Fitters who look after trucks, cranes and steel frames tighten large bolts to a stated torque. They need an electronic torque wrench: a long hand tool with a ratchet and a display. The fitter sets a target and pulls until the tool says to stop. The signal must be noticed in a loud workshop without watching the display.

One person uses it, often where there is little room to swing. Bolts are tightened and loosened, so the direction must change with one thumb. Sockets must stay on when the tool is lifted. Between jobs it lies on a bench, where it must not roll, or hangs on a hook. It meets grease, dust and wet hands. Batteries must be of a kind sold everywhere.

| Item | Target or limit |
|---|---|
| Bolt torques | 100 to 700 N·m, both directions |
| Accuracy | ±3% of reading over that range |
| Overload | 125% of the wrench's own full scale, with no lasting change |
| Hand force at full scale | 800 N at most |
| Free swing needed to take the next bite | 15° at most |
| Socket drive | 3/4 inch square, ISO 1174 |
| Head, over everything, with square and direction control | 70 mm wide, 70 mm high at most |
| Overall length | 1,400 mm at most |
| Mass, ready for use | 5 kg at most |
| Force to change direction | 20 N at most |
| Battery change | by hand, without tools |
| Working temperature | 10 to 35 °C |
| Yearly volume | 3,000 |

The designer's answer:

**From the bolt to the hand**

1. *Full scale is 810 N·m.* The wrench signals but doesn't let go, so a fitter will overrun a 700 N·m target. A scale 16% higher still reads the overrun. It starts at 81 N·m, below the 100 asked for. The overload case is 1.25 × 810 = 1,013 N·m.

2. *The hand pulls 1,125.5 mm from the drive axis.* That takes 810 / 1.1255 = 720 N. The 800 N limit allows an arm of 1,013 mm, but with nothing in reserve. The 1,400 mm length limit allows about 1,270 mm and 638 N, but 145 mm more tube weighs 0.36 kg and brings the wrench to 4.88 kg.

**Where to read the torque**

3. *A bending beam behind the head carries the gauges.* Gauges on the drive square would ignore the hand's position, but the ratchet turns the square without end and would wind up their leads. The beam stands still. The price is that it reads bending 155 mm behind the axis, so the reading shifts by about 0.6% if the hand moves to either end of the soft grip. That fits inside ±3%.

4. *The beam's waist is 26 mm round with two flats 24 mm apart.* The moment there is 720 N × 0.9705 m = 699 N·m. On a section modulus of 1,700 mm³ this gives 412 MPa, or about 2,000 microstrain: a strong signal. Two half bridges on opposite flats form a full bridge, which cancels heat and straight pull. The waist clears the tube by 0.5 mm a side, and a soft ring closes the gap without carrying load.

**Passing 43 kN through a 60 mm head**

5. *The gear has 32 teeth, one every 11.25°.* With 24 teeth a step is already 15°, and the 1.5° that the gear takes up before it drives would break the limit.

6. *One reversible pawl has two teeth at each end.* The gear's base radius is 18.8 mm, so the tooth force is 810 / 0.0188 = 43.1 kN. Shared almost evenly, I estimate up to 1,300 MPa at the gear's roots, against a yield of about 1,550. On one tooth it would nearly double. The pawl's round back bears on the wall of its pocket, so neither its stem nor the lever carries the load.

7. *The gear runs on two 34 mm journals*, one in the head's roof and one in the cover. The cover takes about 20 kN, so its rim fits the head's step with 0.03 mm a side, and the screws only hold it up.

8. *A sprung 8 mm ball holds the direction.* It presses on one of two ramps on the pawl's back with 8.7 N, rising to 12 N at the ridge between them.

9. *The socket is held by a 6 mm ball* in the square. A pressed sleeve keeps the ball in, as a hardened square can't be staked.

**A stiff arm inside a slim handle**

10. *The arm is a 32 × 3.5 mm steel tube.* At the beam's rear end the moment is 626 N·m, and the bored tube sees 395 MPa. A solid bar of equal strength would be 25.3 mm thick and weigh 60% more per metre.

11. *A separate 26 mm core carries the handle.* Running the 32 mm tube through would leave 0.6 mm for the covering where the grip is slimmest, at 33.2 mm. The core is pressed 50 mm into the tube.

12. *Three AA cells lie in line inside the core.* Side by side they need a 31 mm bore, which would make the grip far too thick. They give 4.5 V.

13. *The core has a window on top for the electronics.* This opens the section, so a sideways pull also twists it. I estimate 550 to 640 MPa there, against about 1,100 at yield.

**Telling the fitter to stop**

14. *Lamps, buzzer and vibration work together.* The motor's cradle bears on the steel core, so the shaking reaches the hand. The buzzer sounds through three vents. Neither it nor the lamps are in the model yet.

15. *Lying and hanging.* A flat foot about 36 mm wide under the keys stops rolling. The end cap has a 10 mm eye.

**How 3,000 a year are made**

- Head: 42CrMo4, forged, then milled, hardened, ground and chromed. Forging asks for a parting line at mid height, 3.5° of draft and round edges.
- Gear, pawl, beam: 42CrMo4, turned and milled (the gear's teeth hobbed), hardened, ground. They need round roots, and the gear needs relief for the wheel.
- Cover: 42CrMo4 sheet, cut and milled, hardened, its bore ground.
- Tube and core: stock 42CrMo4 tube, sawn, turned, hardened, ground on the seats, nickelled. The core is also milled.
- Lever: die-cast zinc, chromed. It needs draft and a cored key.
- Ball retainer, plus contact, cap insert: turned from free-cutting steel, phosphor bronze and brass.
- Grip in PP with a TPE second shot; panels, collar and cap in PC-ABS; carrier in ABS; lens in PC: injection moulded, with draft and mostly 2.2 mm walls in the shells.
- Keypad: moulded silicone with thin webs.
- Board: four layers, lacquered.
- Springs: coiled from spring steel.

Bought: cells, balls, rubber rings, screws, head pin, strain gauges, display, vibration motor and solder tag.

**Order of assembly**

1. Fit spring, ball and sleeve to the square.
2. Put detent spring and ball into the greased head. Hold the ball back, then insert the pawl with its seal, the gear, and the cover with its seal. Fit the cover's screws and the lever.
3. Put the front ring and gauges on the beam, slide it into the head and pin it.
4. Press the core into the tube. Feed the gauge leads through, insert the beam and fit its two screws.
5. Slide on the collar, press on the grip, slide in the cell carrier and screw on the return lead's tag.
6. Build lens, keypad and board into the upper panel, plug in the leads and screw both panels together.
7. Insert the cells and screw in the cap.
8. Load to 1,013 N·m both ways on each of the gear's 32 teeth, then calibrate.

**Check against the brief**

- Bolt torques: scale of 81 to 810 N·m, reversing. Missed: at 810 N·m the teeth of gear and pawl yield in compression (see the last point), and I haven't shown that they hold at 700.
- Accuracy ±3%: to be tested. Hand position uses about 0.6%. A jerked pull may read late.
- Overload: missed. At 1,013 N·m the teeth of gear and pawl yield in compression, for the same reason. Elsewhere no whole section yields, but I estimate that on first loading one gear root, the square's fillet and, barely, the root between the pawl's teeth yield locally and bed in. Hence the preload before calibration, to be proved on the first lot with pulls both ways in turn, as each way strains back the gear roots and the square's fillet that the other has bedded in. If these go on yielding, both need a lower stress before release. A pull beds in only the gear roots it loads, so each wrench takes 64 pulls, which call for a powered rig. None may be made until the pawl's pocket is moved, as they would crush the teeth.
- Hand force: 720 N at the middle of the soft grip, about 750 N at its front end. Met.
- Swing: 11.25° plus 1.5° of take-up, 12.75°. Met.
- Drive: 19.0 mm across flats. Met.
- Sockets staying on: not shown. The ball's spring presses with about 14 N; the pull that frees a socket has to be worked out from its groove, set against the heaviest socket's weight, and tested.
- Head: 60 mm wide, 59.5 mm high over the lever. Met. The neck stands 2 mm above the head's flat top, so it is 56 mm high there without the lever.
- Length: 1,255 mm. Met.
- Mass: 4.52 kg. Met.
- Changing direction: estimated at 9 to 17 N, depending on friction. To be tested.
- Battery change: cap unscrews by hand. Met.
- Temperature, and noticing the signal in a loud workshop: to be tested.
- Volume: 3,000 a year suits these processes; not costed.

Weak spots to mend before release:

- The grip's ribs have only 0.1 mm of interference, less than mouldings scatter, so some grips will be held by the lower panel's key alone. The ribs must be raised by more than that scatter, which the first mouldings will show.
- The handle isn't sealed. The vents are open, and the board relies on its lacquer against wet hands. The vents need a membrane that lets the sound out, and the handle a trial with water, dust and grease.

One more that I can't accept, and that is still open:

- If gear and pawl centres come out 0.05 mm wide, their teeth just reach yield in compression at 810 N·m. Crushed teeth may slip under a 720 N pull, and the fitter falls. Under load the play of gear and pawl, 0.05 mm a side each, already parts them by more than 0.05 mm. Before release the pawl's pocket must sit nearer the gear, within a limit that keeps the teeth below yield at 1,013 N·m; boring will cost more. How much nearer, and how tight the limit, has to be worked out together with the pawl's tooth form, as a nearer pawl also pushes the back of its inner tooth into the gear. The model doesn't have this change yet: its pocket still sits too far from the gear.

design.py (build123d, millimetres) builds the pieces and their assembly, and ends with product, the parts list, where each made piece names the folder of its shop programs. Its other words: bodies: what moves as one, the first standing still; joins: how the copies of a body hold; joints: a tree, each at 0 in the pose drawn; after: joints that move first; holds_by: the pair that keeps a setting, or hand, or load; stops: copies that meet at the end of a range; followers: pushed along until they touch; springs: their two ends; cables: drawn only; order: each copy with the way it comes from, and how far; show: about six seconds of the product at work; stands: false if it is held, hung or bolted down; comes_out: pulls right out; limbs: a latch, tab or flap that bends as part of its piece; yearly: how many are made in a year; spec: the ratings, loads, sizes and flows of such a product; aside: pushed off its place meanwhile. Part 1 of 2:

FILE: design.py
"""Electronic torque wrench, 3/4 inch drive, 81 to 810 N m."""
from functools import cache
from math import acos, cos, degrees, radians, sin, sqrt, tan

from build123d import *


# Head. Lengths count from the drive axis, heights from the tube's axis.
HEAD_ROWS = [(0, 30, 16, 4), (24, 28.5, 16, 4.5), (48, 25.5, 16, 5.5), (72, 22, 16, 8), (96, 18.5, 16, 11.5), (124, 15, 15, 13.5)]  # x, half width, half height, edge radius
FORGE_DRAFT, TOP_R, HEAD_TOP, HEAD_BOTTOM, STEP_X, HEAD_END, END_D = 3.5, 6, 14, -16, 68, 120, 29
RECESS_R, RECESS_REACH, RECESS_ANGLE, RECESS_CORNER, RECESS_DEPTH = 8.5, 20.5, 52, 4.5, 0.8
COVER_SCREWS, SCREW_HOLE, SCREW_SINK = [(23, 15.3), (23, -15.3)], 4.5, 9
PAWL_X, THROW, PIN_X, PIN_D, PIN_L = 29.5, 30, 82, 5, 32
GEAR_BORE, PAWL_BORE, PILOT_BORE, STEM_BORE, ROOF, PILOT_ROOF = 47, 26.8, 34, 8, 8.5, 12
COVER_R, COVER_TAIL_R, COVER_T, HUB_BORE, SEAL_BORE, SEAL_DEPTH = 25, 18.5, 5, 34, 37.2, 2.6
SHANK_D, SOCKET_X, SHANK_X, FLOOR = 26, 72, 73, HEAD_BOTTOM + COVER_T
SLIP, RUN, PLAY, LEAD_IN = 0.03, 0.1, 0.2, 0.4  # play of located, running and loose pieces, and the chamfer at a bore's mouth
PRESS, CRUSH = 0.04, 0.1  # interference of metal, and of moulded ribs

# Gear, pawl and lever
SQUARE, SQUARE_CORNERS, SQUARE_TOP, SQUARE_END, BALL_Z = 19, 24.8, -19.5, -40, -29.8  # 3/4 inch driving square, ISO 1174, with the ball 10.3 from its shoulder
BALL_D, LIP_D, LIP_T = 6, 5.4, 0.4
BALL_HOLE, BALL_DEPTH, RETAINER_L, RELIEF, RELIEF_DEPTH = 7, 14, 6, 1, 0.1
BALL_X = -SQUARE / 2 + LIP_T + sqrt(BALL_D**2 - LIP_D**2) / 2
TEETH, MODULE, PRESSURE_ANGLE, SHIFT, GEAR_D, ROOT_R = 32, 1.25, 20, 2.5, 46.5, 0.6  # stub teeth, whose tips clear the pocket
PITCH, BASE_R = 360 / TEETH, MODULE * TEETH / 2 * cos(radians(PRESSURE_ANGLE))
TOOTH_TIP, TOUCH_R, TIP_LAND, VEE, VEE_R, TOOTH_BACK, PAWL_FRONT, PAWL_FILLET = 22, 22.3, 1.2, 60, 1, 4.2, -4.7, 4.2  # the pawl's teeth
TAKE_UP, PAWL_SEAT = 1.5, 5  # degrees that gear and pawl turn on at the start of a drive stroke, until the teeth are seated
RAMP_R, RAMP_ARCS, RAMP_CUTTER, RAMP_Z, RAMP_H = 7.5, (20, 72), 22, -6.2, 9  # two arcs, each a radius off the pivot, meet in the detent ridge
STEM_D, STEM_FLATS, STEM_TOP, GROOVE_D, GROOVE_Z, GROOVE_W = STEM_BORE - PLAY, 5.5, 16, 5.3, 9.8, 2
DETENT_D, DETENT_BORE, DETENT_SLANT, DETENT_DEPTH, DETENT_TRAVEL = 8, 8.2, 16, 20.5, 4.3  # the bore's drill passes under the head's nose
DETENT = Vector(PAWL_X + RAMP_R * cos(radians(2 * THROW)) + sqrt((RAMP_R + DETENT_D / 2) ** 2 - (RAMP_R * sin(radians(2 * THROW))) ** 2), 0, -1.8)
DETENT_WAY = Vector(cos(radians(DETENT_SLANT)), 0, sin(radians(DETENT_SLANT)))
LEVER_Z, LEVER_D, LEVER_TOP_D, LEVER_H, LEVER_SINK, BLADE_L, BLADE_W, BLADE_Z = 13.5, 14.5, 10, 6, 7, 17.5, 5, 2

# Beam, tube and core
COVE_X, NECK_X, NECK_D, FLANGE_X, FLANGE_D, WAIST_X, BEAM_SCREWS = 118, 122, 25, 131.5, 30, 137, [177, 225]
TUBE_X, TUBE_END, TUBE_D, TAPER_L, TAPER_D = 140.5, 924, 32, 12, 28.5
WAIST_D, WAIST_R, FLAT_Y, FLAT_X, FLAT_R, TAIL_X, BEAM_END, TAIL_D, WIRE_SLOT, GAUGE_X = 26, 4, 12, 142, 5, 168, 256, 27, 4, 155
TUBE_ID, BEAM_HOLE, TAIL_SEAT, RUN_OUT, CORE_SEAT, CORE_LAP, CORE_D, CORE_ID = 25, 6.4, 117, 8, 25.5, 50, 26, 21

# Handle. Lengths count from the front face of the grip.
HANDLE_X, HANDLE_L, CAP_L = 938, 248, 39
GRIP_L = HANDLE_L - 0.8  # room to grow, so that the cap always seats on the core
HANDLE_ROWS = [(-4, 16.7, 0), (9, 17.2, 0), (22, 17.7, 0), (35, 18.2, 0), (48, 18.6, 0), (76, 19.4, 0), (104, 20.1, 0), (120, 20.2, 0), (136, 19.2, 0.3), (153, 17.2, 0.6),
               (170, 17.3, 0.4), (188, 17.3, 0.3), (212, 16.6, 0.4), (230, 17.6, -1), (241, 17.2, -0.5), (252, 16.7, 0.1)]  # x, radius, centre height
PANEL_FRONT, PANEL_REAR, LOWER_END = (18, 9.2), (141, 5), 134
REST, REST_W, REST_R = [(100, -3), (105.5, -20.5), (115.5, -20.5), (133, -3)], 38.4, 0.8
SOFT_FRONT, SOFT_REAR, SOFT_Y = 144, 231, 12.5
LENS_X, LENS_L, LENS_W, LENS_TOP, LENS_T = 69.5, 51, 15, 17, 1.2
GATE_ROOM = 0.5  # the lens stops so much short of its recess's rear end, for the stub of its gate
KEYS_X, KEY_PITCH, KEY_D, KEY_TOP, WELL_X, WELL_L, WELL_W, WELL_Z = 119, 10, 6, 19.5, 120.5, 29, 20, 16.5
VENTS, VENT_D = [(33.6, y) for y in (-4, 0, 4)], 2
CAP_D, EYE_X, EYE_D, CAP_TURN = 33.6, 30.5, 10, 50
WALL, SKIN, GAP, DRAFT, ROOM_X, UNDER, SPIGOT_L = 2.2, 1.5, 0.15, 1, 22, 14.6, 5
LAP, LAP_GAP, UPPER_LAP, LOWER_LAP = 1.4, 0.05, (28, 106), (25, 131)  # height, half play, start and end of the tongues in the seams
BORE_ROWS = [(0, 15.1), (ROOM_X, 14.8), (LOWER_END, 14.8), (146, 14.5), (160, 13.6), (190, 13.3), (GRIP_L, 13.85)]  # x, radius
RIBS, RIB_W, RIB_X, RIB_END = 8, 1.5, 148, 244
FRONT_SCREWS, REAR_SCREWS = [(23.5, 3.6), (23.5, -3.6)], [(110.5, 15.4), (110.5, -15.4)]
BOARD_SCREWS = [(x, y) for x in (42, 100.5, 132.5) for y in (5.5, -5.5)]  # the keys lie between the last two pairs
NOSE_SADDLE, SADDLES, SADDLE_TOP, RIB_T = 10, [42, 64, 86], 5, 1.3
BOSS_D, PILOT_D, CLEAR_D, SEAT_D, SEAT_Z = 4.4, 1.75, 2.4, 4.5, -5.5
BOARD_X, BOARD_L, BOARD_W, BOARD_Z, BOARD_T = 27.5, 108, 21, 9, 1.6
SWITCH_H, KEY_GAP, SKIRT_R, SKIRT_H, WEB = 1.6, 0.15, 4.2, 1.2, 0.5  # Omron B3U-1000P, which closes after 0.15 more
BOARD_TOP = BOARD_Z + BOARD_T
DISPLAY_X, DISPLAY_L, FOOT, LAMP_X = 67, 45, 1.5, 91.7  # the two lamps lie behind the display, under the lens
SENSOR_PLUG, POWER_PLUG, PLUG_Y, PLUG_H, POLE_PITCH = 33.5, 76, 4, 4.2, 1.25  # JST GH sockets under the board: two poles for the cells, three for each gauge
MOTOR_PLUG = POWER_PLUG - POLE_PITCH  # four poles, of which the motor takes the outer two, so that it can't be swapped with the cells
WINDOW_X, WINDOW_END, WINDOW_Z, WINDOW_R, SLOT_L, SLOT_W, EARTH_X, EARTH_Z = 16, 140, 7, 5, 15.2, 7.6, 70, -CORE_D / 2
CELL_L, CELL_BORE, CELLS_END = 50.3, 14.8, 238  # three IEC LR6 cells in line
CELLS_X = CELLS_END - 3 * CELL_L
CARRIER_D, CARRIER_W, RAIL_T, NOSE_X, NOTCH_Y, NOTCH_W = 18, CORE_ID - 0.6, 2, 19, 8, 1.1
MOTOR_X, MOTOR_D, MOTOR_L, CRADLE_L = 55, 9, 25, 18
BAYS = [84, 92, 97, 112, 130, 152, 170, 192, 208, 224, 239]  # the carrier passes in turn under and over the cells; its first bridge keeps them off the display's pins
CONTACT = [(80, 1), (83.2, 2.5), (84.3, 1.5), (85.8, 3.5)]  # tail, collar, neck and head: start and radius
CAP_THREAD, THREAD_L, GLAND_D, GLAND_W, MOUTH_D, MOUTH_L = 22, 8, 20.6, 2.3, 23, 2.8  # M22 x 1, with an O-ring in its relief
INSERT_D, INSERT_L, KEY_GROOVE, KEY_DEPTH = 27, 9, (3.5, 5.5), 0.6
SPRING_BORE, SPRING_SEAT = 8, 6.4  # a ring of solder lies on the step between them; the spring stays within the cell's 7 mm minus pole

# Springs: wire, outside, active coils, free length, fitted length
DETENT_SPRING, BALL_SPRING, CELL_SPRING = (0.7, 7.5, 10, 29.5, 18), (0.7, 5.6, 5, 12, 8.5), (0.7, SPRING_SEAT - PLAY, 9, 21, 15)

UP, DOWN = (Align.CENTER, Align.CENTER, Align.MIN), (Align.CENTER, Align.CENTER, Align.MAX)


def radial(r, angle):
    return Vector(r * cos(radians(angle)), r * sin(radians(angle)))


def rounded(points, radii=()):
    """A polygon with a radius at some of its corners."""
    with BuildSketch() as outline:
        Polygon(*points, align=None)
        for point, r in zip(points, radii):
            if r:
                fillet(outline.vertices().sort_by_distance(Vector(point))[0], r)
    return outline.sketch


def turned(points, axis=Axis.X, radii=()):
    """A solid of revolution: (x, radius) about X, or (radius, z) about Z."""
    with BuildPart() as part:
        with BuildSketch(Plane.XZ):
            add(rounded(points, radii))
        revolve(axis=axis)
    return part.part


def across(points, radii=()):
    """A side view (x, z), drawn out to both sides."""
    with BuildPart() as part:
        with BuildSketch(Plane.XZ):
            add(rounded(points, radii))
        extrude(amount=50, both=True)
    return part.part


def rod(d, start, end):
    return turned([(start, 0), (start, d / 2), (end, d / 2), (end, 0)])


def posts(places, d, start, end, draft=DRAFT / 2):
    """Upright bosses or holes, d across at the height start, that widen toward end."""
    wide = d / 2 + abs(end - start) * tan(radians(draft))
    return [Pos(place) * turned([(0, start), (d / 2, start), (wide, end), (0, end)], Axis.Z) for place in places]


def pad(x, length, width, radius, start, end, draft=DRAFT):
    """A rounded rectangle at the height start, that widens toward end."""
    more = abs(end - start) * tan(radians(draft))
    with BuildPart() as part:
        for z, grow in ((start, 0), (end, more)):
            with BuildSketch(Plane((x, 0, z))):
                RectangleRounded(length + 2 * grow, width + 2 * grow, radius + grow)
        loft(ruled=True)
    return part.part


# ------------------------------------------------------------------ ratchet head
@cache
def head_forging():
    with BuildPart() as forging:
        for x, w, h, r in HEAD_ROWS:
            flat, top = w - h * tan(radians(FORGE_DRAFT)), max(r, TOP_R)
            with BuildSketch(Plane.YZ.offset(x)):
                add(rounded([(w, 0), (flat, h), (-flat, h), (-w, 0), (-flat, -h), (flat, -h)], (0, top, top, 0, r, r)))
        loft()
        front = forging.faces().sort_by(Axis.X)[0]
        revolve(front.split(Plane.XZ), -Axis.Z, 180)
    return forging.part


def cover_outline(play=0):
    front, tail = COVER_R - play, COVER_TAIL_R - play
    touch = degrees(acos((front - tail) / PAWL_X))
    with BuildSketch() as outline:
        with BuildLine():
            nose = ThreePointArc(radial(front, touch), (-front, 0), radial(front, -touch))
            rear = ThreePointArc(radial(tail, -touch) + (PAWL_X, 0), (PAWL_X + tail, 0), radial(tail, touch) + (PAWL_X, 0))
            Line(nose @ 1, rear @ 0)
            Line(rear @ 1, nose @ 0)
        make_face()
    return outline.sketch


def recess_outline():
    """The fan in which the lever swings."""
    with BuildSketch() as outline:
        with BuildLine():
            side = RECESS_ANGLE + degrees(acos(RECESS_R / RECESS_REACH))
            nose = ThreePointArc(radial(RECESS_R, side), (-RECESS_R, 0), radial(RECESS_R, -side))
            rim = ThreePointArc(radial(RECESS_REACH, -RECESS_ANGLE), (RECESS_REACH, 0), radial(RECESS_REACH, RECESS_ANGLE))
            Line(nose @ 1, rim @ 0)
            Line(rim @ 1, nose @ 0)
        make_face()
        fillet(outline.vertices().group_by(Axis.X)[-1], RECESS_CORNER)
    return Pos(PAWL_X, 0) * outline.sketch


def make_head():
    with BuildPart() as head:
        add(head_forging())
        add(turned([(HEAD_END, 0), (HEAD_END, END_D / 2), (HEAD_END - 5, END_D / 2 + 5), (130, 20), (130, 0)]), mode=Mode.SUBTRACT)
        add(across([(-40, HEAD_TOP), (STEP_X, HEAD_TOP), (STEP_X + 5, HEAD_TOP + 5), (-40, HEAD_TOP + 5)]), mode=Mode.SUBTRACT)
        with BuildSketch(Plane.XY.offset(HEAD_TOP)):
            add(recess_outline())
        extrude(amount=-RECESS_DEPTH, mode=Mode.SUBTRACT)
        with BuildSketch(Plane.XY.offset(FLOOR)):  # step for the cover
            add(cover_outline())
        extrude(amount=-COVER_T - 1, mode=Mode.SUBTRACT)
        for x, d, top in ((0, GEAR_BORE, ROOF), (0, PILOT_BORE, PILOT_ROOF), (PAWL_X, PAWL_BORE, ROOF), (PAWL_X, STEM_BORE, HEAD_TOP)):
            with Locations((x, 0, FLOOR)):
                Cylinder(d / 2, top - FLOOR, align=UP, mode=Mode.SUBTRACT)
        with Locations([(x, y, HEAD_TOP) for x, y in COVER_SCREWS]):
            CounterSinkHole(SCREW_HOLE / 2, SCREW_SINK / 2, counter_sink_angle=90)
        point = DETENT_DEPTH + 0.3 * DETENT_BORE  # slanted bore of the detent
        add(Pos(DETENT) * Rot(0, -DETENT_SLANT, 0) * turned([(-6, 0), (-6, DETENT_BORE / 2), (DETENT_DEPTH, DETENT_BORE / 2), (point, 0)]), mode=Mode.SUBTRACT)
        with Locations((PAWL_X, 0, ROOF)):  # lead-in for the stem's seal
            Cone(STEM_BORE / 2 + LEAD_IN, 0, (STEM_BORE / 2 + LEAD_IN) / tan(radians(30)), align=UP, mode=Mode.SUBTRACT)
        r = SHANK_D / 2
        add(turned([(SOCKET_X, 0), (SOCKET_X, r), (HEAD_END - LEAD_IN, r), (HEAD_END, r + LEAD_IN), (HEAD_END, 0)]), mode=Mode.SUBTRACT)
        with Locations((PIN_X, 0)):
            Hole(PIN_D / 2)
    return head.part


def tooth_half(r):
    """Half the angle that an involute tooth of the gear spans at radius r."""
    angle, involute = radians(PRESSURE_ANGLE), lambda a: tan(a) - a
    return PITCH / 4 + degrees(2 * SHIFT * tan(angle) / TEETH + involute(angle) - involute(acos(BASE_R / r)))


def make_gear():
    corner, hub, tip, pilot = SQUARE_CORNERS / 2, (HUB_BORE - RUN) / 2, GEAR_D / 2, (PILOT_BORE - RUN) / 2
    top, root = ROOF - PLAY, MODULE * (TEETH / 2 - 1.25 + SHIFT)
    with BuildPart() as gear:
        add(turned([(0, SQUARE_END), (corner - 3, SQUARE_END), (corner, SQUARE_END + 2), (corner, SQUARE_TOP), (hub - 0.6, SQUARE_TOP), (hub, SQUARE_TOP + 1),
                    (hub, FLOOR), (tip, FLOOR), (tip, top), (pilot, top), (pilot, PILOT_ROOF - PLAY), (0, PILOT_ROOF - PLAY)], Axis.Z, (0, 0, 0, 0.8)))
        with BuildSketch(Plane.XY.offset(FLOOR), mode=Mode.PRIVATE) as gap:
            with BuildLine():
                flanks = [ThreePointArc(*[radial(r, side * (PITCH / 2 - tooth_half(r))) for r in (root, (root + tip) / 2, tip + 0.2)]) for side in (1, -1)]
                Line(flanks[0] @ 0, flanks[1] @ 0)
                Line(flanks[0] @ 1, flanks[1] @ 1)
            make_face()
            fillet(gap.vertices().sort_by(Axis.X)[:2], ROOT_R)
        with BuildSketch(Plane.XY.offset(FLOOR)):
            with PolarLocations(0, TEETH):
                add(gap.sketch_local)
        extrude(amount=top - FLOOR, mode=Mode.SUBTRACT)
        with PolarLocations(0, 4):
            add(across([(SQUARE / 2, SQUARE_END - 1), (SQUARE / 2, SQUARE_TOP), (20, SQUARE_TOP), (20, SQUARE_END - 1)], (0, 1)), mode=Mode.SUBTRACT)
        for r, z in ((hub, FLOOR - RELIEF / 2), (pilot, top + RELIEF / 2)):  # reliefs for the grinding wheel
            with BuildSketch(Plane.XZ):
                with Locations((r + RELIEF - RELIEF_DEPTH, z)):
                    SlotOverall(2 * RELIEF, RELIEF)
            revolve(axis=Axis.Z, mode=Mode.SUBTRACT)
        with Locations((-SQUARE / 2, 0, BALL_Z)):
            add(turned([(0, 0), (0, BALL_HOLE / 2), (BALL_DEPTH - 0.3 * BALL_HOLE, BALL_HOLE / 2), (BALL_DEPTH, 0)]), mode=Mode.SUBTRACT)
    return gear.part


def make_retainer():  # a pressed sleeve, as the hard square can't be staked
    lip, bore, r = LIP_D / 2, (BALL_D + PLAY) / 2, (BALL_HOLE + PRESS) / 2
    with BuildPart() as retainer:
        add(turned([(0, lip), (LIP_T, lip), (LIP_T + 0.6 * (bore - lip), bore), (RETAINER_L, bore), (RETAINER_L, r - 0.2), (RETAINER_L - 0.6, r), (0, r)]))
    return retainer.part


def pawl_teeth():
    """One end of the pawl: the outline of its two teeth, and the V between them. On the drive stroke the inner tooth fills a gap of the gear,
    and seats the pawl just where the flat flanks of both teeth bear, along lines that pass to either side of the pivot."""
    lean, touch, pivot = degrees(acos(BASE_R / TOUCH_R)), 1.5 * PITCH - TAKE_UP - tooth_half(TOUCH_R), Vector(PAWL_X, 0)
    flank, back, stop = [radial(1, touch + lean - angle) for angle in (0, VEE, VEE + PITCH)]
    toe = radial(TOUCH_R, touch) - flank * ((TOUCH_R - TOOTH_TIP) / cos(radians(lean)))
    # Until the gear drives, the inner tooth's back lies on the corner of a gear's tooth, and is the pawl's stop.
    corner = pivot + (radial(GEAR_D / 2, PITCH / 2 + tooth_half(GEAR_D / 2)) - pivot).rotate(Axis.Z, PAWL_SEAT)
    heel = corner - stop * (corner.dot(stop) - sqrt(TOOTH_TIP**2 - corner.cross(stop).length ** 2))
    step = lambda p: p.rotate(Axis.Z, PITCH)
    apex = Axis(toe, flank).intersect(Axis(step(toe) + (heel - step(toe)).normalized() * TIP_LAND, back))
    own = lambda *points: [(p - pivot).rotate(Axis.Z, -THROW - PAWL_SEAT) for p in points]
    return own(heel + stop * TOOTH_BACK, heel, step(toe), step(toe + flank * 8)), own(apex - flank * 4, apex, apex - back * 4)


def pawl_outline():
    """A disc with a hollow front, before the Vs are cut."""
    side = [(p.X, p.Y) for p in pawl_teeth()[0]]
    side.append((-20, side[-1][1]))
    with BuildSketch() as outline:
        Circle((PAWL_BORE - RUN) / 2)
        add(rounded([(x, -y) for x, y in side[::-1]] + [(PAWL_FRONT, 0)] + side, (0, 0, 0, 0, PAWL_FILLET, 0, PAWL_FILLET)), mode=Mode.SUBTRACT)
    return outline.sketch


def ramp(side, out=0):
    """One slope of the detent, from beyond the ridge to beyond the ball's seat: 34 degrees steep at the seat, 24 at the ridge."""
    return Pos(radial(RAMP_R, -side * THROW)) * Edge.make_three_point_arc(*[radial(RAMP_R + out, side * a) for a in (RAMP_ARCS[0], sum(RAMP_ARCS) / 2, RAMP_ARCS[1])])


def make_pawl():
    with BuildPart() as pawl:
        with BuildSketch(Plane.XY.offset(FLOOR)):
            add(pawl_outline())
            for side in (1, -1):
                add(rounded([(p.X, side * p.Y) for p in pawl_teeth()[1]][::side], (0, VEE_R)), mode=Mode.SUBTRACT)
        extrude(amount=ROOF - PLAY - FLOOR)
        r, groove = STEM_D / 2, GROOVE_D / 2
        add(turned([(0, 0), (r, 0), (r, GROOVE_Z), (groove, GROOVE_Z), (groove, GROOVE_Z + GROOVE_W), (r, GROOVE_Z + GROOVE_W), (r, STEM_TOP), (0, STEM_TOP)], Axis.Z))
        with Locations([(0, side * (STEM_FLATS / 2 + 2), LEVER_Z - GAP) for side in (1, -1)]):
            Box(10, 4, 5, align=UP, mode=Mode.SUBTRACT)
        with BuildSketch(Plane.XY.offset(RAMP_Z)):
            for side in (1, -1):
                SlotArc(ramp(side, RAMP_CUTTER / 2), RAMP_CUTTER)
        extrude(amount=RAMP_H, mode=Mode.SUBTRACT)
        add(turned([(0, STEM_TOP), (1.5, STEM_TOP), (1.5, STEM_TOP - 8), (1.25, STEM_TOP - 8), (1.25, STEM_TOP - 9.5), (0, STEM_TOP - 10.25)], Axis.Z), mode=Mode.SUBTRACT)  # M3
    return pawl.part


def make_cover():  # the gear's lower bearing: its milled rim passes the pawl's thrust to the head's step
    with BuildPart() as cover:
        with BuildSketch():
            add(cover_outline(SLIP))
        extrude(amount=COVER_T)
        with Locations((0, 0, COVER_T)):
            CounterBoreHole(HUB_BORE / 2, SEAL_BORE / 2, SEAL_DEPTH)
        with Locations(COVER_SCREWS):
            Hole(2)  # M4
    return cover.part

def make_lever():
    with BuildPart() as lever:
        add(turned([(0, 0), (LEVER_D / 2 - 0.1, 0), (LEVER_D / 2, BLADE_Z), (LEVER_TOP_D / 2, LEVER_H), (0, LEVER_H)], Axis.Z, (0, 0, 0, 1)))
        with BuildPart() as blade:
            with BuildSketch(Plane.XY.offset(BLADE_Z)):
                add(rounded([(0, -BLADE_W * 0.8), (BLADE_L, -BLADE_W / 2), (BLADE_L, BLADE_W / 2), (0, BLADE_W * 0.8)], (0, 1.5, 1.5)))
            extrude(amount=LEVER_H - BLADE_Z, taper=4)
            fillet(blade.faces().sort_by(Axis.Z)[-1].edges(), 0.8)
        with BuildSketch():  # fits the stem's flats
            Circle((STEM_D + RUN) / 2)
            Rectangle(10, STEM_FLATS + RUN, mode=Mode.INTERSECT)
        extrude(amount=STEM_TOP - LEVER_Z, mode=Mode.SUBTRACT)
        with Locations((0, 0, LEVER_H)):
            CounterSinkHole(1.7, LEVER_SINK / 2, counter_sink_angle=90)
    return lever.part

# ------------------------------------------------------------------ beam, tube and core
def beam_outline():
    """The shank slips into the head, and ends inside it in a shallow neck, which keeps the peak stress off the fit."""
    shank, flange, waist, tail = (SHANK_D - SLIP) / 2, FLANGE_D / 2, WAIST_D / 2, (TAIL_D - SLIP) / 2
    blend = WAIST_X + sqrt(WAIST_R**2 - (WAIST_R + waist - flange) ** 2)
    with BuildSketch() as outline:
        with BuildLine():
            front = Polyline((SHANK_X, 0), (SHANK_X, shank - 0.6), (SHANK_X + 2, shank), (COVE_X, shank))
            cove = ThreePointArc(front @ 1, (NECK_X, NECK_D / 2), (FLANGE_X, flange))
            Line(cove @ 1, (WAIST_X, flange))
            RadiusArc((WAIST_X, flange), (blend, waist), -WAIST_R)
            Polyline((blend, waist), (TAIL_X - 2, waist), (TAIL_X, tail), (BEAM_END - 2, tail), (BEAM_END, tail - 0.6), (BEAM_END, 0), front @ 0)
        make_face()
    return outline.sketch


def make_beam():
    with BuildPart() as beam:
        with BuildSketch():
            add(beam_outline())
        revolve(axis=Axis.X)
        for turn in (Rot(0, 0, 0), Rot(180, 0, 0)):  # gauge flats and the passages for their leads
            add(turn * Rot(-90, 0, 0) * across([(FLAT_X, 20), (FLAT_X, FLAT_Y), (TAIL_X, FLAT_Y), (TAIL_X, 20)], (0, FLAT_R, FLAT_R)), mode=Mode.SUBTRACT)
            with Locations(turn * Pos(TAIL_X - 5, FLAT_Y, 0)):
                Box(BEAM_END, 5, WIRE_SLOT, align=(Align.MIN, Align.MIN, Align.CENTER), mode=Mode.SUBTRACT)
        with Locations((PIN_X, 0)):
            Hole(PIN_D / 2)
        with Locations([(x, 0, -TAIL_D / 2) for x in BEAM_SCREWS]):  # M6
            add(turned([(0, 0), (3, 0), (3, 10), (2.5, 10), (2.5, 13), (0, 14.5)], Axis.Z), mode=Mode.SUBTRACT)
    return beam.part


def make_tube():
    length, r = TUBE_END - TUBE_X, TUBE_D / 2
    with BuildPart() as tube:
        add(turned([(2 * LEAD_IN, TAIL_D / 2), (0, TAIL_D / 2 + LEAD_IN), (0, r - 0.5), (0.5, r), (length - TAPER_L, r), (length, TAPER_D / 2), (length, CORE_SEAT / 2), (length - CORE_LAP - 2, CORE_SEAT / 2),
                    (length - CORE_LAP - 4, TUBE_ID / 2), (TAIL_SEAT + RUN_OUT, TUBE_ID / 2), (TAIL_SEAT, TAIL_D / 2)]))
        with Locations([(x - TUBE_X, 0) for x in BEAM_SCREWS]):
            Cylinder(BEAM_HOLE / 2, TUBE_D, align=DOWN, mode=Mode.SUBTRACT)
    return tube.part


def make_core():  # a light press fit in the tube
    step, r, seat, bore = TUBE_END - HANDLE_X, CORE_D / 2, (CORE_SEAT + SLIP) / 2, CORE_ID / 2
    front, thread, mouth = step - CORE_LAP, HANDLE_L - THREAD_L - 2, MOUTH_D / 2
    with BuildPart() as core:
        add(turned([(front, bore), (front, seat - 0.5), (front + 2, seat), (step, seat), (step, r), (HANDLE_L, r), (HANDLE_L, mouth + LEAD_IN), (HANDLE_L - 0.6, mouth),
                    (HANDLE_L - MOUTH_L, mouth), (HANDLE_L - MOUTH_L, CAP_THREAD / 2), (thread, CAP_THREAD / 2), (thread, bore)]))
        add(across([(WINDOW_X, 20), (WINDOW_X, WINDOW_Z), (WINDOW_END, WINDOW_Z), (WINDOW_END, 20)], (0, WINDOW_R, WINDOW_R)), mode=Mode.SUBTRACT)
        with BuildSketch(Plane((FRONT_SCREWS[0][0], 0, 0))):
            SlotOverall(SLOT_L, SLOT_W, rotation=90)
        extrude(amount=-CORE_D, mode=Mode.SUBTRACT)
        with Locations((EARTH_X, 0, EARTH_Z)):  # M2, for the return lead's tag
            Cylinder(1, 4, align=UP, mode=Mode.SUBTRACT)
    return core.part


# ------------------------------------------------------------------ handle
@cache
def handle(inset=0):
    with BuildPart() as body:
        for x, r, z in HANDLE_ROWS:
            with BuildSketch(Plane((x, 0, z), x_dir=(0, 0, -1), z_dir=(1, 0, 0))):
                Circle(r - inset)
        loft()
    return body.part


def upper_zone(gap=0):
    (front, high), (rear, low) = PANEL_FRONT, PANEL_REAR
    return across([(front + gap - 1, 40), (front + gap, high), (rear - gap, low), (rear - gap + 3, 40)], (0, 8, 13))


def lower_zone(front=-10, gap=0):
    return across([(front, 0), (LOWER_END - gap, 0), (LOWER_END - gap + 2, -40), (front - 0.7, -40)])


@cache
def tongue(span, edge, gap):
    """What lies inside the middle of the wall, up to LAP above a seam: with gap the rebate, with -gap its tongue. edge: the seam's height at the span's two ends."""
    (start, end), (first, last) = span, edge
    return handle(WALL / 2 - gap) & across([(start - 2 * gap - 0.2, first - 2), (end + 2 * gap + 0.2, last - 2), (end + 2 * gap, last + LAP + gap), (start - 2 * gap, first + LAP + gap)])


def upper_tongue(gap):
    (front, high), (rear, low) = PANEL_FRONT, PANEL_REAR
    return tongue(UPPER_LAP, tuple(high + (low - high) * (x - front) / (rear - front) for x in UPPER_LAP), gap)


def lower_tongue(gap):
    return tongue(LOWER_LAP, (0, 0), gap)


@cache
def soft_zone():
    """The hollow in the grip that the second shot fills."""
    with BuildPart() as zone:
        add(across([(SOFT_FRONT, 0), (SOFT_FRONT - 6, -22), (SOFT_REAR + 11, -22), (SOFT_REAR, 0)]))
        for side in (1, -1):
            for z, draft in ((0, 0), (18, 0.6)):
                with BuildSketch(Plane(((SOFT_FRONT + SOFT_REAR) / 2, side * (SOFT_Y + 5.2), z))):
                    Ellipse((SOFT_REAR - SOFT_FRONT) / 2 + draft, 5.2 + draft)
            loft(ruled=True)
        add(handle(SKIN), mode=Mode.SUBTRACT)
    return zone.part


def grip_ribs():
    """Straight ribs in the bore crush on the core, hold the handle fast on it, and pass it the hand's force."""
    crest, root = (CORE_D - CRUSH) / 2, BORE_ROWS[2][1]
    with BuildPart() as rib:
        add(turned([(RIB_X, root), (RIB_X + 5, crest), (RIB_END - 2, crest), (RIB_END, root - 0.5), (RIB_END, root)]))
        Box(2 * HANDLE_L, RIB_W, CORE_D, align=UP, mode=Mode.INTERSECT)
    return [Rot(360 * k / RIBS, 0, 0) * rib.part for k in range(RIBS)]


def make_grip():
    with BuildPart() as grip:
        add(handle())
        add(turned([*BORE_ROWS, (GRIP_L, 30), (0, 30)]), mode=Mode.INTERSECT)
        add(grip_ribs())
        add([upper_zone() - upper_tongue(-LAP_GAP), lower_zone(), soft_zone()], mode=Mode.SUBTRACT)
        add(lower_tongue(LAP_GAP), mode=Mode.SUBTRACT)
        add(handle(WALL) & across([(ROOM_X, -5), (LOWER_END + 0.25, -5), (LOWER_END - 1, 20), (ROOM_X + 1, 20)]), mode=Mode.SUBTRACT)
        add(posts(REAR_SCREWS, BOSS_D + 0.9, 8, -1), mode=Mode.SUBTRACT)
    return grip.part


def make_soft_grip():
    with BuildPart() as soft:
        add(handle())
        add(soft_zone(), mode=Mode.INTERSECT)
    return soft.part


KEYS = [(KEYS_X + i * KEY_PITCH / 2, j * KEY_PITCH / 2) for i in (-1, 1) for j in (-1, 1)]


def make_upper_panel():
    with BuildPart() as inside:  # bosses, and the floors of display and keys
        add([pad(LENS_X, LENS_L + 3, 40, 2, UNDER, 25), pad(WELL_X, WELL_L + 3, 40, 2, UNDER, 25)])
        x, y = REAR_SCREWS[0]
        add((pad(x, BOSS_D, 50, 0.2, 0, 25, DRAFT / 2) - pad(x, 10, 2 * y, 0.2, 25, -1, DRAFT / 2)) & upper_zone(GAP))  # ties the rear bosses to the wall
        add(posts(FRONT_SCREWS, BOSS_D, RAIL_T / 2, 25) + posts(REAR_SCREWS, BOSS_D, 0, 25) + posts(BOARD_SCREWS, BOSS_D, BOARD_TOP, 25))
        add(handle(WALL / 2), mode=Mode.INTERSECT)
    with BuildPart() as panel:
        add(handle() - handle(WALL))
        add(upper_zone(GAP) - upper_tongue(LAP_GAP), mode=Mode.INTERSECT)
        add(inside.part)
        add([pad(LENS_X, LENS_L, LENS_W, 1.5, LENS_TOP - LENS_T, 25), pad(LENS_X, LENS_L - 3, LENS_W - 3, 1, UNDER - 1, 20), pad(WELL_X, WELL_L, WELL_W, 6, WELL_Z, 25, 5)], mode=Mode.SUBTRACT)
        add(posts(KEYS, KEY_D + 0.4, UNDER - 1, 25) + posts(VENTS, VENT_D, 12, 25), mode=Mode.SUBTRACT)
        add(posts(FRONT_SCREWS + REAR_SCREWS, PILOT_D, 8.5, -1) + posts(BOARD_SCREWS, PILOT_D, BOARD_Z + 6.5, BOARD_Z), mode=Mode.SUBTRACT)
    return panel.part


def rest(inset=0):
    """The wedge under the keys that keeps the wrench from rolling."""
    with BuildPart() as wedge:
        with BuildSketch(Plane.XZ):
            add(rounded(REST, (0, 3, 5)))
            if inset:
                offset(amount=-inset, kind=Kind.INTERSECTION)
        extrude(amount=30, both=True)
        add(pad(REST[1][0], 80, REST_W - 2 * inset - 0.6, 1, REST[1][1] - 1, 0), mode=Mode.INTERSECT)
        if not inset:
            sides = wedge.faces().sort_by(Axis.Y)
            fillet([e for face in (sides[0], sides[-1]) for e in face.edges() if e.center().Z < REST[0][1] - 1], REST_R)
    return wedge.part


def make_lower_panel():
    with BuildPart() as saddles:  # they rise between the core and the grip's sides, and back these
        add([pad(x, RIB_T - 0.2, 50, 0.2, SADDLE_TOP, -25, DRAFT / 2) for x in SADDLES])
        add(handle(WALL + 2 * LAP_GAP) + (handle(0.75 * WALL) & pad(SADDLES[1], 80, 60, 1, LAP - LAP_GAP, -25)), mode=Mode.INTERSECT)
    with BuildPart() as inside:
        add([saddles.part, pad(NOSE_SADDLE, RIB_T, 50, 0.2, -4, -25, DRAFT / 2), *posts(REAR_SCREWS, SEAT_D + 2.2, 0, -25)])
        add([rod(CORE_D + PLAY, -5, LOWER_END), pad(SADDLES[1], 60, CORE_D + PLAY - 0.02, 1, -0.5, 10)], mode=Mode.SUBTRACT)
        add(pad(FRONT_SCREWS[0][0], SLOT_W - 0.8, SLOT_L - 0.8, SLOT_W / 2 - 0.5, -RAIL_T / 2, -25))  # keys the handle to the core
        add(handle(WALL / 2) + rest(WALL / 2), mode=Mode.INTERSECT)
    with BuildPart() as panel:
        add([handle(), rest()])
        add([handle(WALL), rest(WALL), rod(2 * BORE_ROWS[0][1], -5, SPIGOT_L + 1)], mode=Mode.SUBTRACT)
        add(lower_zone(0.35, GAP) + lower_tongue(-LAP_GAP), mode=Mode.INTERSECT)
        add(inside.part)
        add(posts(FRONT_SCREWS + REAR_SCREWS, SEAT_D, SEAT_Z, -25), mode=Mode.SUBTRACT)
        add(posts(FRONT_SCREWS + REAR_SCREWS, CLEAR_D, SEAT_Z, 1), mode=Mode.SUBTRACT)
    return panel.part


def make_collar():
    front, bore, spigot = TUBE_END - HANDLE_X, CORE_D / 2 + GAP, BORE_ROWS[0][1] - GAP
    with BuildPart() as collar:
        add(turned([(front, bore), (front, 15.4), (0, 16.9), (0, spigot), (SPIGOT_L, spigot - 0.1), (SPIGOT_L, bore + 0.2)], radii=(0, 1)))
    return collar.part


def make_lens():
    with BuildPart() as lens:
        add(pad(-GATE_ROOM / 2, LENS_L - PLAY - GATE_ROOM, LENS_W - PLAY, 1.5, 0, LENS_T))
    return lens.part


def make_keypad():
    r, tip, foot = KEY_D / 2, BOARD_TOP + SWITCH_H + KEY_GAP, UNDER - SKIRT_H
    with BuildPart() as keypad:
        add(pad(KEYS_X, 2 * KEY_PITCH + 0.6, 2 * KEY_PITCH + 0.6, 4.5, UNDER + GAP, BOARD_TOP))  # squeezed against the panel, it seals the keys' holes
        add(posts(KEYS, 2 * SKIRT_R, BOARD_TOP, UNDER + 1), mode=Mode.SUBTRACT)
        with Locations(KEYS):  # a conical skirt returns each key
            add(turned([(0, tip), (1.2, tip), (2, UNDER - WEB), (r - WEB / 2, UNDER - WEB), (SKIRT_R + WEB / 2, foot - 2 * WEB),
                        (SKIRT_R + WEB / 2, foot), (SKIRT_R - WEB / 4, foot), (r, UNDER), (r - 0.1, KEY_TOP), (0, KEY_TOP)], Axis.Z, (*[0] * 8, 1.2)))
    return keypad.part


def make_board():
    with BuildPart() as board:
        with BuildSketch():
            with Locations((BOARD_X + BOARD_L / 2, 0)):
                Rectangle(BOARD_L, BOARD_W)
            with Locations(BOARD_SCREWS):
                Circle(1.25, mode=Mode.SUBTRACT)
        extrude(amount=BOARD_T)
    return board.part


def bay(start, end, side):
    """A stretch of the carrier that lies under (-1) or over (1) what it holds."""
    return across([(start, 0), (end, 0), (end - 0.7, 12 * side), (start + 0.7, 12 * side)])


def cell_bays():
    return [bay(start, end, 1 if k % 2 else -1) for k, (start, end) in enumerate(zip(BAYS, BAYS[1:]))]


def cradle():
    return bay(MOTOR_X - CRADLE_L / 2, MOTOR_X + CRADLE_L / 2, -1)


def make_contact():
    with BuildPart() as contact:
        for (start, r), (end, _) in zip(CONTACT, [*CONTACT[1:], (CELLS_X, 0)]):
            add(rod(2 * r, start, end))
    return contact.part


def make_carrier():
    wall, bore = BAYS[0], CORE_ID / 2
    with BuildPart() as carrier:
        add(cell_bays())
        with BuildSketch(Plane.YZ):
            Circle(CARRIER_D / 2)
        extrude(amount=HANDLE_L, mode=Mode.INTERSECT)
        add(cradle() & rod(MOTOR_D + 4, 0, wall))
        for x, z in ((BAYS[-4] + 8, bore - PLAY), (BAYS[-3] + 8, PLAY - bore), (MOTOR_X, -bore)):  # ribs centre it in the core, and the last passes the motor's shaking to it
            add(pad(x, 12, RIB_T, 0.5, z, 0))
        with BuildSketch():
            with Locations(((NOSE_X + BAYS[-1]) / 2, 0)):
                Rectangle(BAYS[-1] - NOSE_X, CARRIER_W)
            for start, end in ((NOSE_X + 9, MOTOR_X - CRADLE_L / 2), (MOTOR_X + CRADLE_L / 2, wall)):
                with Locations(((start + end) / 2, 0)):
                    Rectangle(end - start, CELL_BORE, mode=Mode.SUBTRACT)
            with Locations((MOTOR_X, 0)):
                Rectangle(CRADLE_L - 2, CORE_ID - RUN)
            with Locations(FRONT_SCREWS):
                Circle(CLEAR_D / 2, mode=Mode.SUBTRACT)
            with Locations((NOSE_X, NOTCH_Y), (NOSE_X, -NOTCH_Y)):  # two notches pinch the gauges' leads
                SlotOverall(5, NOTCH_W, mode=Mode.SUBTRACT)
        extrude(amount=RAIL_T / 2, both=True)
        add([rod(CELL_BORE, wall, HANDLE_L), rod(MOTOR_D + RUN, MOTOR_X - MOTOR_L / 2, MOTOR_X + MOTOR_L / 2)], mode=Mode.SUBTRACT)
        add(across([(wall - 0.1, 0), (wall + 0.1, 12), (wall + 2, 12), (wall + 2.2, 0), (wall + 2, -12), (wall + 0.1, -12)]) & rod(CARRIER_D - 1, 0, HANDLE_L))
        add(make_contact(), mode=Mode.SUBTRACT)
    return carrier.part


def cap_body(inset=0):
    r = CAP_D / 2 - inset
    with BuildPart() as body:
        with BuildSketch():
            with BuildLine():
                dome = Spline((0, r), (14, r - 1), (28 - inset / 2, r - 4.5), (CAP_L - inset, r - 11.5), tangents=[(1, -0.02), (1, -1.3)])
                Polyline(dome @ 1, (CAP_L - inset, 0), (0, 0), dome @ 0)
            make_face()
        revolve(axis=Axis.X)
        for side in (1, -1):  # two scoops for the fingers
            add(across([(x - inset, side * (z - inset)) for x, z in ((7, 25), (11, 13.5), (CAP_L + 5, 3.2), (CAP_L + 5, 25))], (0, 3)), mode=Mode.SUBTRACT)
    return body.part


def eye_wall(thickness):
    r = EYE_D / 2 + thickness
    return Rot(90, 0, 0) * across([(EYE_X - r, r - 0.2), (EYE_X - r, 0.2 - r), (CAP_L + 5, -r - 0.4), (CAP_L + 5, r + 0.4)], (r - 1, r - 1))


def insert_seat(x, tight=0):
    """A point (x, radius) of the slight taper that cap and insert share."""
    return x, (INSERT_D + tight) / 2 - x * tan(radians(DRAFT))


def make_cap():
    with BuildPart() as cap:
        add(cap_body())
        r = INSERT_D / 2  # seat of the insert, and the coring behind it
        add(turned([(0, 0), (0, r + 0.2), insert_seat(0.6), insert_seat(INSERT_L), (INSERT_L, 0)]), mode=Mode.SUBTRACT)
        add((cap_body(WALL) & turned([(INSERT_L, 0), (INSERT_L, r - 1.2), (CAP_L, r - 2.4), (CAP_L, 0)])) - eye_wall(WALL), mode=Mode.SUBTRACT)
        add(posts([(EYE_X, 0)], EYE_D, -15, 15), mode=Mode.SUBTRACT)
    return cap.part


def make_insert():
    # Its two bands are knurled, and the cap's plastic melts into them and into the groove between; drawn smooth
    r, gland, root, seat = CAP_THREAD / 2, GLAND_D / 2, INSERT_D / 2 - KEY_DEPTH, SPRING_SEAT / 2
    depth, (start, end) = CELLS_END + CELL_SPRING[4] - HANDLE_L, KEY_GROOVE
    with BuildPart() as insert:
        add(turned([(-THREAD_L, SPRING_BORE / 2), (-THREAD_L, r - 0.8), (-THREAD_L + 0.8, r), (-GLAND_W, r), (-GLAND_W, gland), (0, gland), insert_seat(0, CRUSH),
                    insert_seat(start, CRUSH), (start, root), (end, root), insert_seat(end, CRUSH), insert_seat(INSERT_L - 0.5, CRUSH), (INSERT_L, root),
                    (INSERT_L, 0), (depth, 0), (depth, seat), (depth - 1.5, seat), (depth - 1.5, SPRING_BORE / 2)]))
    return insert.part


def coil(wire, outer, coils, free, fitted):
    with BuildPart() as spring:
        Cylinder(outer / 2, fitted, align=UP)
        Hole(outer / 2 - wire)
    return spring.part


def make_detent_spring():
    return coil(*DETENT_SPRING)


def make_ball_spring():
    return coil(*BALL_SPRING)


def make_cell_spring():
    return coil(*CELL_SPRING)


# ------------------------------------------------------------------ bought parts
def screw(d, length, head, key=0):
    """head: its outline (radius, z) from the axis round to the shank; key: its hexagon socket."""
    with BuildPart() as part:
        add(turned([*head, (d / 2, 0.1 * d - length), (0.4 * d, -length), (0, -length)], Axis.Z))
        with BuildSketch(Plane.XY.offset(head[0][1])):
            if key:
                RegularPolygon(key / 2, 6, major_radius=False)
            else:
                Rectangle(d, 0.2 * d)
                Rectangle(0.2 * d, d)
        extrude(amount=-0.4 * d, mode=Mode.SUBTRACT)
    return part.part


def countersunk(d, length, key):
    return screw(d, length, [(0, 0), (1.12 * d, 0), (d / 2, -0.62 * d)], key)


def pan(d, length, wide, high, key=0):
    return screw(d, length, [(0, high), (0.25 * wide, high), (0.42 * wide, 0.7 * high), (wide / 2, 0.25 * high), (wide / 2, 0), (d / 2, 0)], key)


def o_ring(bore, cord):
    return Torus((bore + cord) / 2, cord / 2)


def make_pin():
    with BuildPart() as pin:
        Cylinder(PIN_D / 2, PIN_L)
        Hole(PIN_D / 2 - 1)
        Box(PIN_D, 0.3, PIN_L, align=(Align.MIN, Align.CENTER, Align.CENTER), mode=Mode.SUBTRACT)
    return pin.part


def make_display():  # its pins are clipped to 0.5 under the board; glass, frame and pins as one block
    with BuildPart() as display:
        Box(DISPLAY_L, LENS_W - 1, UNDER - PLAY - BOARD_TOP, align=UP)
        Box(DISPLAY_L - 2 * FOOT, LENS_W, 2, align=UP, mode=Mode.SUBTRACT)  # it bridges the chips
    return display.part


def make_tag():
    with BuildPart() as tag:
        with BuildSketch():
            Circle(2.3)
            Rectangle(2.5, 7, align=(Align.CENTER, Align.MIN))
            Circle(1.1, mode=Mode.SUBTRACT)
        extrude(amount=-0.4)
    return tag.part


def make_cell():
    return turned([(0, 0), (7.15, 0), (7.15, CELL_L - 1.2), (2.55, CELL_L - 1.2), (2.55, CELL_L), (0, CELL_L)], Axis.Z)


def seated(ball, spring):
    """How far from a ball's centre its spring begins."""
    return sqrt((ball / 2) ** 2 - (spring[1] / 2 - spring[0]) ** 2)

HEAD = Pos(0, 0, -SQUARE_END)
GEAR = HEAD * Rot(0, 0, -PITCH)
PAWL = HEAD * Pos(PAWL_X, 0) * Rot(0, 0, -THROW)
GRIP = HEAD * Pos(HANDLE_X, 0)
CAP = GRIP * Pos(HANDLE_L, 0) * Rot(CAP_TURN, 0, 0)
DETENT_COIL = HEAD * Pos(DETENT + DETENT_WAY * seated(DETENT_D, DETENT_SPRING)) * Rot(0, 90 - DETENT_SLANT, 0)

BALL_COIL = GEAR * Pos(BALL_X + seated(BALL_D, BALL_SPRING), 0, BALL_Z) * Rot(0, 90, 0)
CELL_COIL = GRIP * Pos(CELLS_END, 0) * Rot(0, 90, 0)
FLIP = Rot(180, 0, 0)

if __name__ == "__main__":
    cover_screw, beam_screw, panel_screw, board_screw = countersunk(4, 30, 2.5), pan(6, 10, 10.5, 3.3, 4), pan(2.2, 13, 4.2, 1.8), pan(2.2, 6, 4.2, 1.8)
    gauge, cell = Box(12, 0.3, 7, align=(Align.CENTER, Align.MIN, Align.CENTER)), make_cell()
    assembly = Compound(children=[
        HEAD * make_head(),  # Head-1
        GEAR * make_gear(),  # Gear-1
        GEAR * Pos(BALL_X, 0, BALL_Z) * Sphere(BALL_D / 2),  # Socket ball-1
        BALL_COIL * make_ball_spring(),  # Ball spring-1
        GEAR * Pos(-SQUARE / 2, 0, BALL_Z) * make_retainer(),  # Ball retainer-1
        PAWL * make_pawl(),  # Pawl-1
        PAWL * Pos(0, 0, GROOVE_Z + GROOVE_W / 2) * o_ring(5.5, 1.5),  # Stem seal-1
        PAWL * Pos(0, 0, LEVER_Z) * make_lever(),  # Lever-1
        PAWL * Pos(0, 0, LEVER_Z + LEVER_H + 3.36 - LEVER_SINK / 2) * countersunk(3, 10, 2),  # Lever screw-1
        HEAD * Pos(DETENT) * Sphere(DETENT_D / 2),  # Detent ball-1
        DETENT_COIL * make_detent_spring(),  # Detent spring-1
        HEAD * Pos(0, 0, HEAD_BOTTOM) * make_cover(),  # Cover-1
        HEAD * Pos(0, 0, FLOOR - SEAL_DEPTH / 2) * o_ring(33.5, 2),  # Hub seal-1
        *[HEAD * Pos(x, y, HEAD_TOP + 4.48 - SCREW_SINK / 2) * cover_screw for x, y in COVER_SCREWS],  # Cover screw
        HEAD * make_beam(),  # Beam-1
        HEAD * Pos(PIN_X, 0) * make_pin(),  # Head pin-1
        *[HEAD * Rot(turn, 0, 0) * Pos(GAUGE_X, FLAT_Y) * gauge for turn in (0, 180)],  # Strain gauge
        HEAD * Pos(TUBE_X - 1.3, 0) * Rot(0, 90, 0) * o_ring(WAIST_D, 3),  # Front ring-1
        HEAD * Pos(TUBE_X, 0) * make_tube(),  # Tube-1
        *[HEAD * Pos(x, 0, -TUBE_D / 2) * FLIP * beam_screw for x in BEAM_SCREWS],  # Beam screw
        GRIP * make_core(),  # Core-1
        GRIP * make_collar(),  # Collar-1
        GRIP * make_grip(),  # Grip-1
        GRIP * make_soft_grip(),  # Soft grip-1
        GRIP * make_upper_panel(),  # Upper panel-1
        GRIP * make_lower_panel(),  # Lower panel-1
        *[GRIP * Pos(x, y, SEAT_Z) * FLIP * panel_screw for x, y in FRONT_SCREWS + REAR_SCREWS],  # Panel screw
        GRIP * Pos(LENS_X, 0, LENS_TOP - LENS_T) * make_lens(),  # Lens-1
        GRIP * make_keypad(),  # Keypad-1
        GRIP * Pos(0, 0, BOARD_Z) * make_board(),  # Board-1
        GRIP * Pos(DISPLAY_X, 0, BOARD_TOP) * make_display(),  # Display-1
        *[GRIP * Pos(x, y, BOARD_Z) * FLIP * board_screw for x, y in BOARD_SCREWS],  # Board screw
        GRIP * make_carrier(),  # Cell carrier-1
        GRIP * make_contact(),  # Plus contact-1
        GRIP * Pos(MOTOR_X, 0) * rod(MOTOR_D, -MOTOR_L / 2, MOTOR_L / 2),  # Vibration motor-1
        GRIP * Pos(EARTH_X, 0, EARTH_Z) * make_tag(),  # Solder tag-1
        GRIP * Pos(EARTH_X, 0, EARTH_Z - 0.4) * FLIP * pan(2, 3, 4, 1.6),  # Tag screw-1
        *[GRIP * Pos(CELLS_END - k * CELL_L, 0) * Rot(0, -90, 0) * cell for k in (2, 1, 0)],  # Cell
        CELL_COIL * make_cell_spring(),  # Cell spring-1
        CAP * make_insert(),  # Cap insert-1
        CAP * Pos(-GLAND_W / 2, 0) * Rot(0, 90, 0) * o_ring(20, 1.5),  # Cap seal-1
        CAP * make_cap(),  # Cap-1
    ])


def at(place, *point):
    return list((place * Pos(*point)).position)


def made(folder, material, finish, **more):
    return {"folder": folder, "material": material, "finish": finish, **more}


def lead(d, colour, *points):
    """A wire through these points of the handle, each with its direction."""
    return {"d": d, "finish": colour + " plastic", "through": [["frame", at(GRIP, *p), list(way)] for p, way in points]}


def click(tooth, way):
    steps = [(0.4, 11, 0.2), (1, 10.1, 0.3), (1, 0, 0.08)]
    return [{"move": {"drive": (tooth + way * part) * PITCH, "reverse": THROW - way * (THROW - lift)}, "seconds": t, "steady": True} for part, lift, t in steps]


STEEL, ORANGE, BLACK = "alloy steel 42CrMo4", "#e04a10 plastic", "#242426 plastic"
X, Z, BACK, BELOW = (1, 0, 0), (0, 0, 1), (-1, 0, 0), (0, 0, -1)
BALL_WAY = radial(1, -PITCH)
TORQUE, HAND_X = 810, (SOFT_FRONT + SOFT_REAR) / 2
product = {
    "name": "Electronic torque wrench, 3/4 inch drive, 81 to 810 N m",
    "yearly": 3000,
    "stands": False,
    "pieces": {
        "Head": made("head", STEEL, "chrome"),
        "Gear": made("gear", STEEL, "blackened steel"),
        "Ball retainer": made("retainer", "free-cutting steel 11SMnPb30", "blackened steel"),
        "Pawl": made("pawl", STEEL, "blackened steel"),
        "Cover": made("cover", STEEL, "blackened steel"),
        "Lever": made("lever", "zinc", "chrome"),
        "Beam": made("beam", STEEL, "chrome"),
        "Tube": made("tube", STEEL, "satin nickel"),
        "Core": made("core", STEEL, "nickel", threads=[{"male": False, "d": CAP_THREAD, "pitch": 1, "from": [HANDLE_L - MOUTH_L, 0, 0], "to": [HANDLE_L - THREAD_L - 2, 0, 0]}]),
        "Collar": made("collar", "PC-ABS", BLACK),
        "Grip": made("grip", "PP", ORANGE),
        "Soft grip": made("soft_grip", "TPE", "black rubber"),
        "Upper panel": made("upper_panel", "PC-ABS", BLACK),
        "Lower panel": made("lower_panel", "PC-ABS", ORANGE),
        "Lens": made("lens", "PC", "clear"),
        "Keypad": made("keypad", "silicone", ORANGE),
        "Board": made("board", "FR4", "green plastic"),
        "Cell carrier": made("carrier", "ABS", BLACK),
        "Plus contact": made("contact", "phosphor bronze", "nickel"),
        "Cap": made("cap", "PC-ABS", BLACK),
        "Cap insert": made("insert", "brass C360", "nickel", threads=[{"male": True, "d": CAP_THREAD, "pitch": 1, "from": [-THREAD_L, 0, 0], "to": [-GLAND_W, 0, 0]}]),
        "Detent spring": made("detent_spring", "spring steel", "steel"),
        "Ball spring": made("ball_spring", "spring steel", "steel"),
        "Cell spring": made("cell_spring", "spring steel", "nickel"),
        "Socket ball": {"bought": "BALL 6"},
        "Detent ball": {"bought": "BALL 8"},
        "Stem seal": {"bought": "ORING 5.5x1.5"},  # greased, like all in the head
        "Hub seal": {"bought": "ORING 33.5x2"},
        "Front ring": {"bought": "ORING 26x3"},
        "Cap seal": {"bought": "ORING 20x1.5"},
        "Lever screw": {"bought": "ISO10642 M3x10"},
        "Cover screw": {"bought": "ISO10642 M4x30", "finish": "blackened steel"},
        "Beam screw": {"bought": "ISO7380 M6x10", "finish": "blackened steel"},
        "Panel screw": {"bought": "TAPPING 2.2x13"},
        "Board screw": {"bought": "TAPPING 2.2x6"},
        "Tag screw": {"bought": "ISO7045 M2x3"},
        "Cell": {"bought": "CELL AA"},
        "Head pin": {"bought": "slotted spring pin ISO 8752 5 x 32", "material": "spring steel", "finish": "blackened steel", "grams": 3},
        "Strain gauge": {"bought": "foil strain gauge, half bridge 2 x 1000 ohm, encapsulated, with three-core lead and plug", "material": "polyimide", "finish": "#b8741a plastic", "grams": 0.1},
        "Display": {"bought": "LCD module 45 x 14, I2C, 3.3 V", "material": "glass", "finish": "#a4a6a8 plastic", "grams": 4},
        "Vibration motor": {"bought": "encapsulated vibration motor 9 x 25, 4.5 V 0.5 W, with leads and plug", "material": "steel", "finish": "nickel", "grams": 5},  # about 7 N at 230 Hz
        "Solder tag": {"bought": "toothed solder tag M2", "material": "brass", "finish": "tin", "grams": 0.1},
    },
    "bodies": {"frame": ["Head-1"], "gear": ["Gear-1", "Ball spring-1", "Ball retainer-1"], "socket ball": ["Socket ball-1"], "pawl": ["Pawl-1", "Stem seal-1", "Lever-1", "Lever screw-1"],
               "detent": ["Detent ball-1"], "cap": ["Cap-1", "Cap insert-1", "Cap seal-1", "Cell spring-1"]},
    # Screws in steel have threadlocker, and the cap's insert is driven in by ultrasound, so that its knurl melts in
    "joins": [["Ball retainer-1", "Gear-1", "press"], ["Head pin-1", "Beam-1", "press"], ["Head pin-1", "Head-1", "press"], ["Strain gauge-1", "Beam-1", "glue"], ["Strain gauge-2", "Beam-1", "glue"],
              ["Core-1", "Tube-1", "press"], ["Grip-1", "Core-1", "press"], ["Soft grip-1", "Grip-1", "overmould"], ["Lens-1", "Upper panel-1", "glue"], ["Display-1", "Board-1", "solder"],
              ["Cell carrier-1", "Plus contact-1", "overmould"], ["Vibration motor-1", "Cell carrier-1", "glue"], ["Cap insert-1", "Cap-1", "press"], ["Cell spring-1", "Cap insert-1", "solder"]],
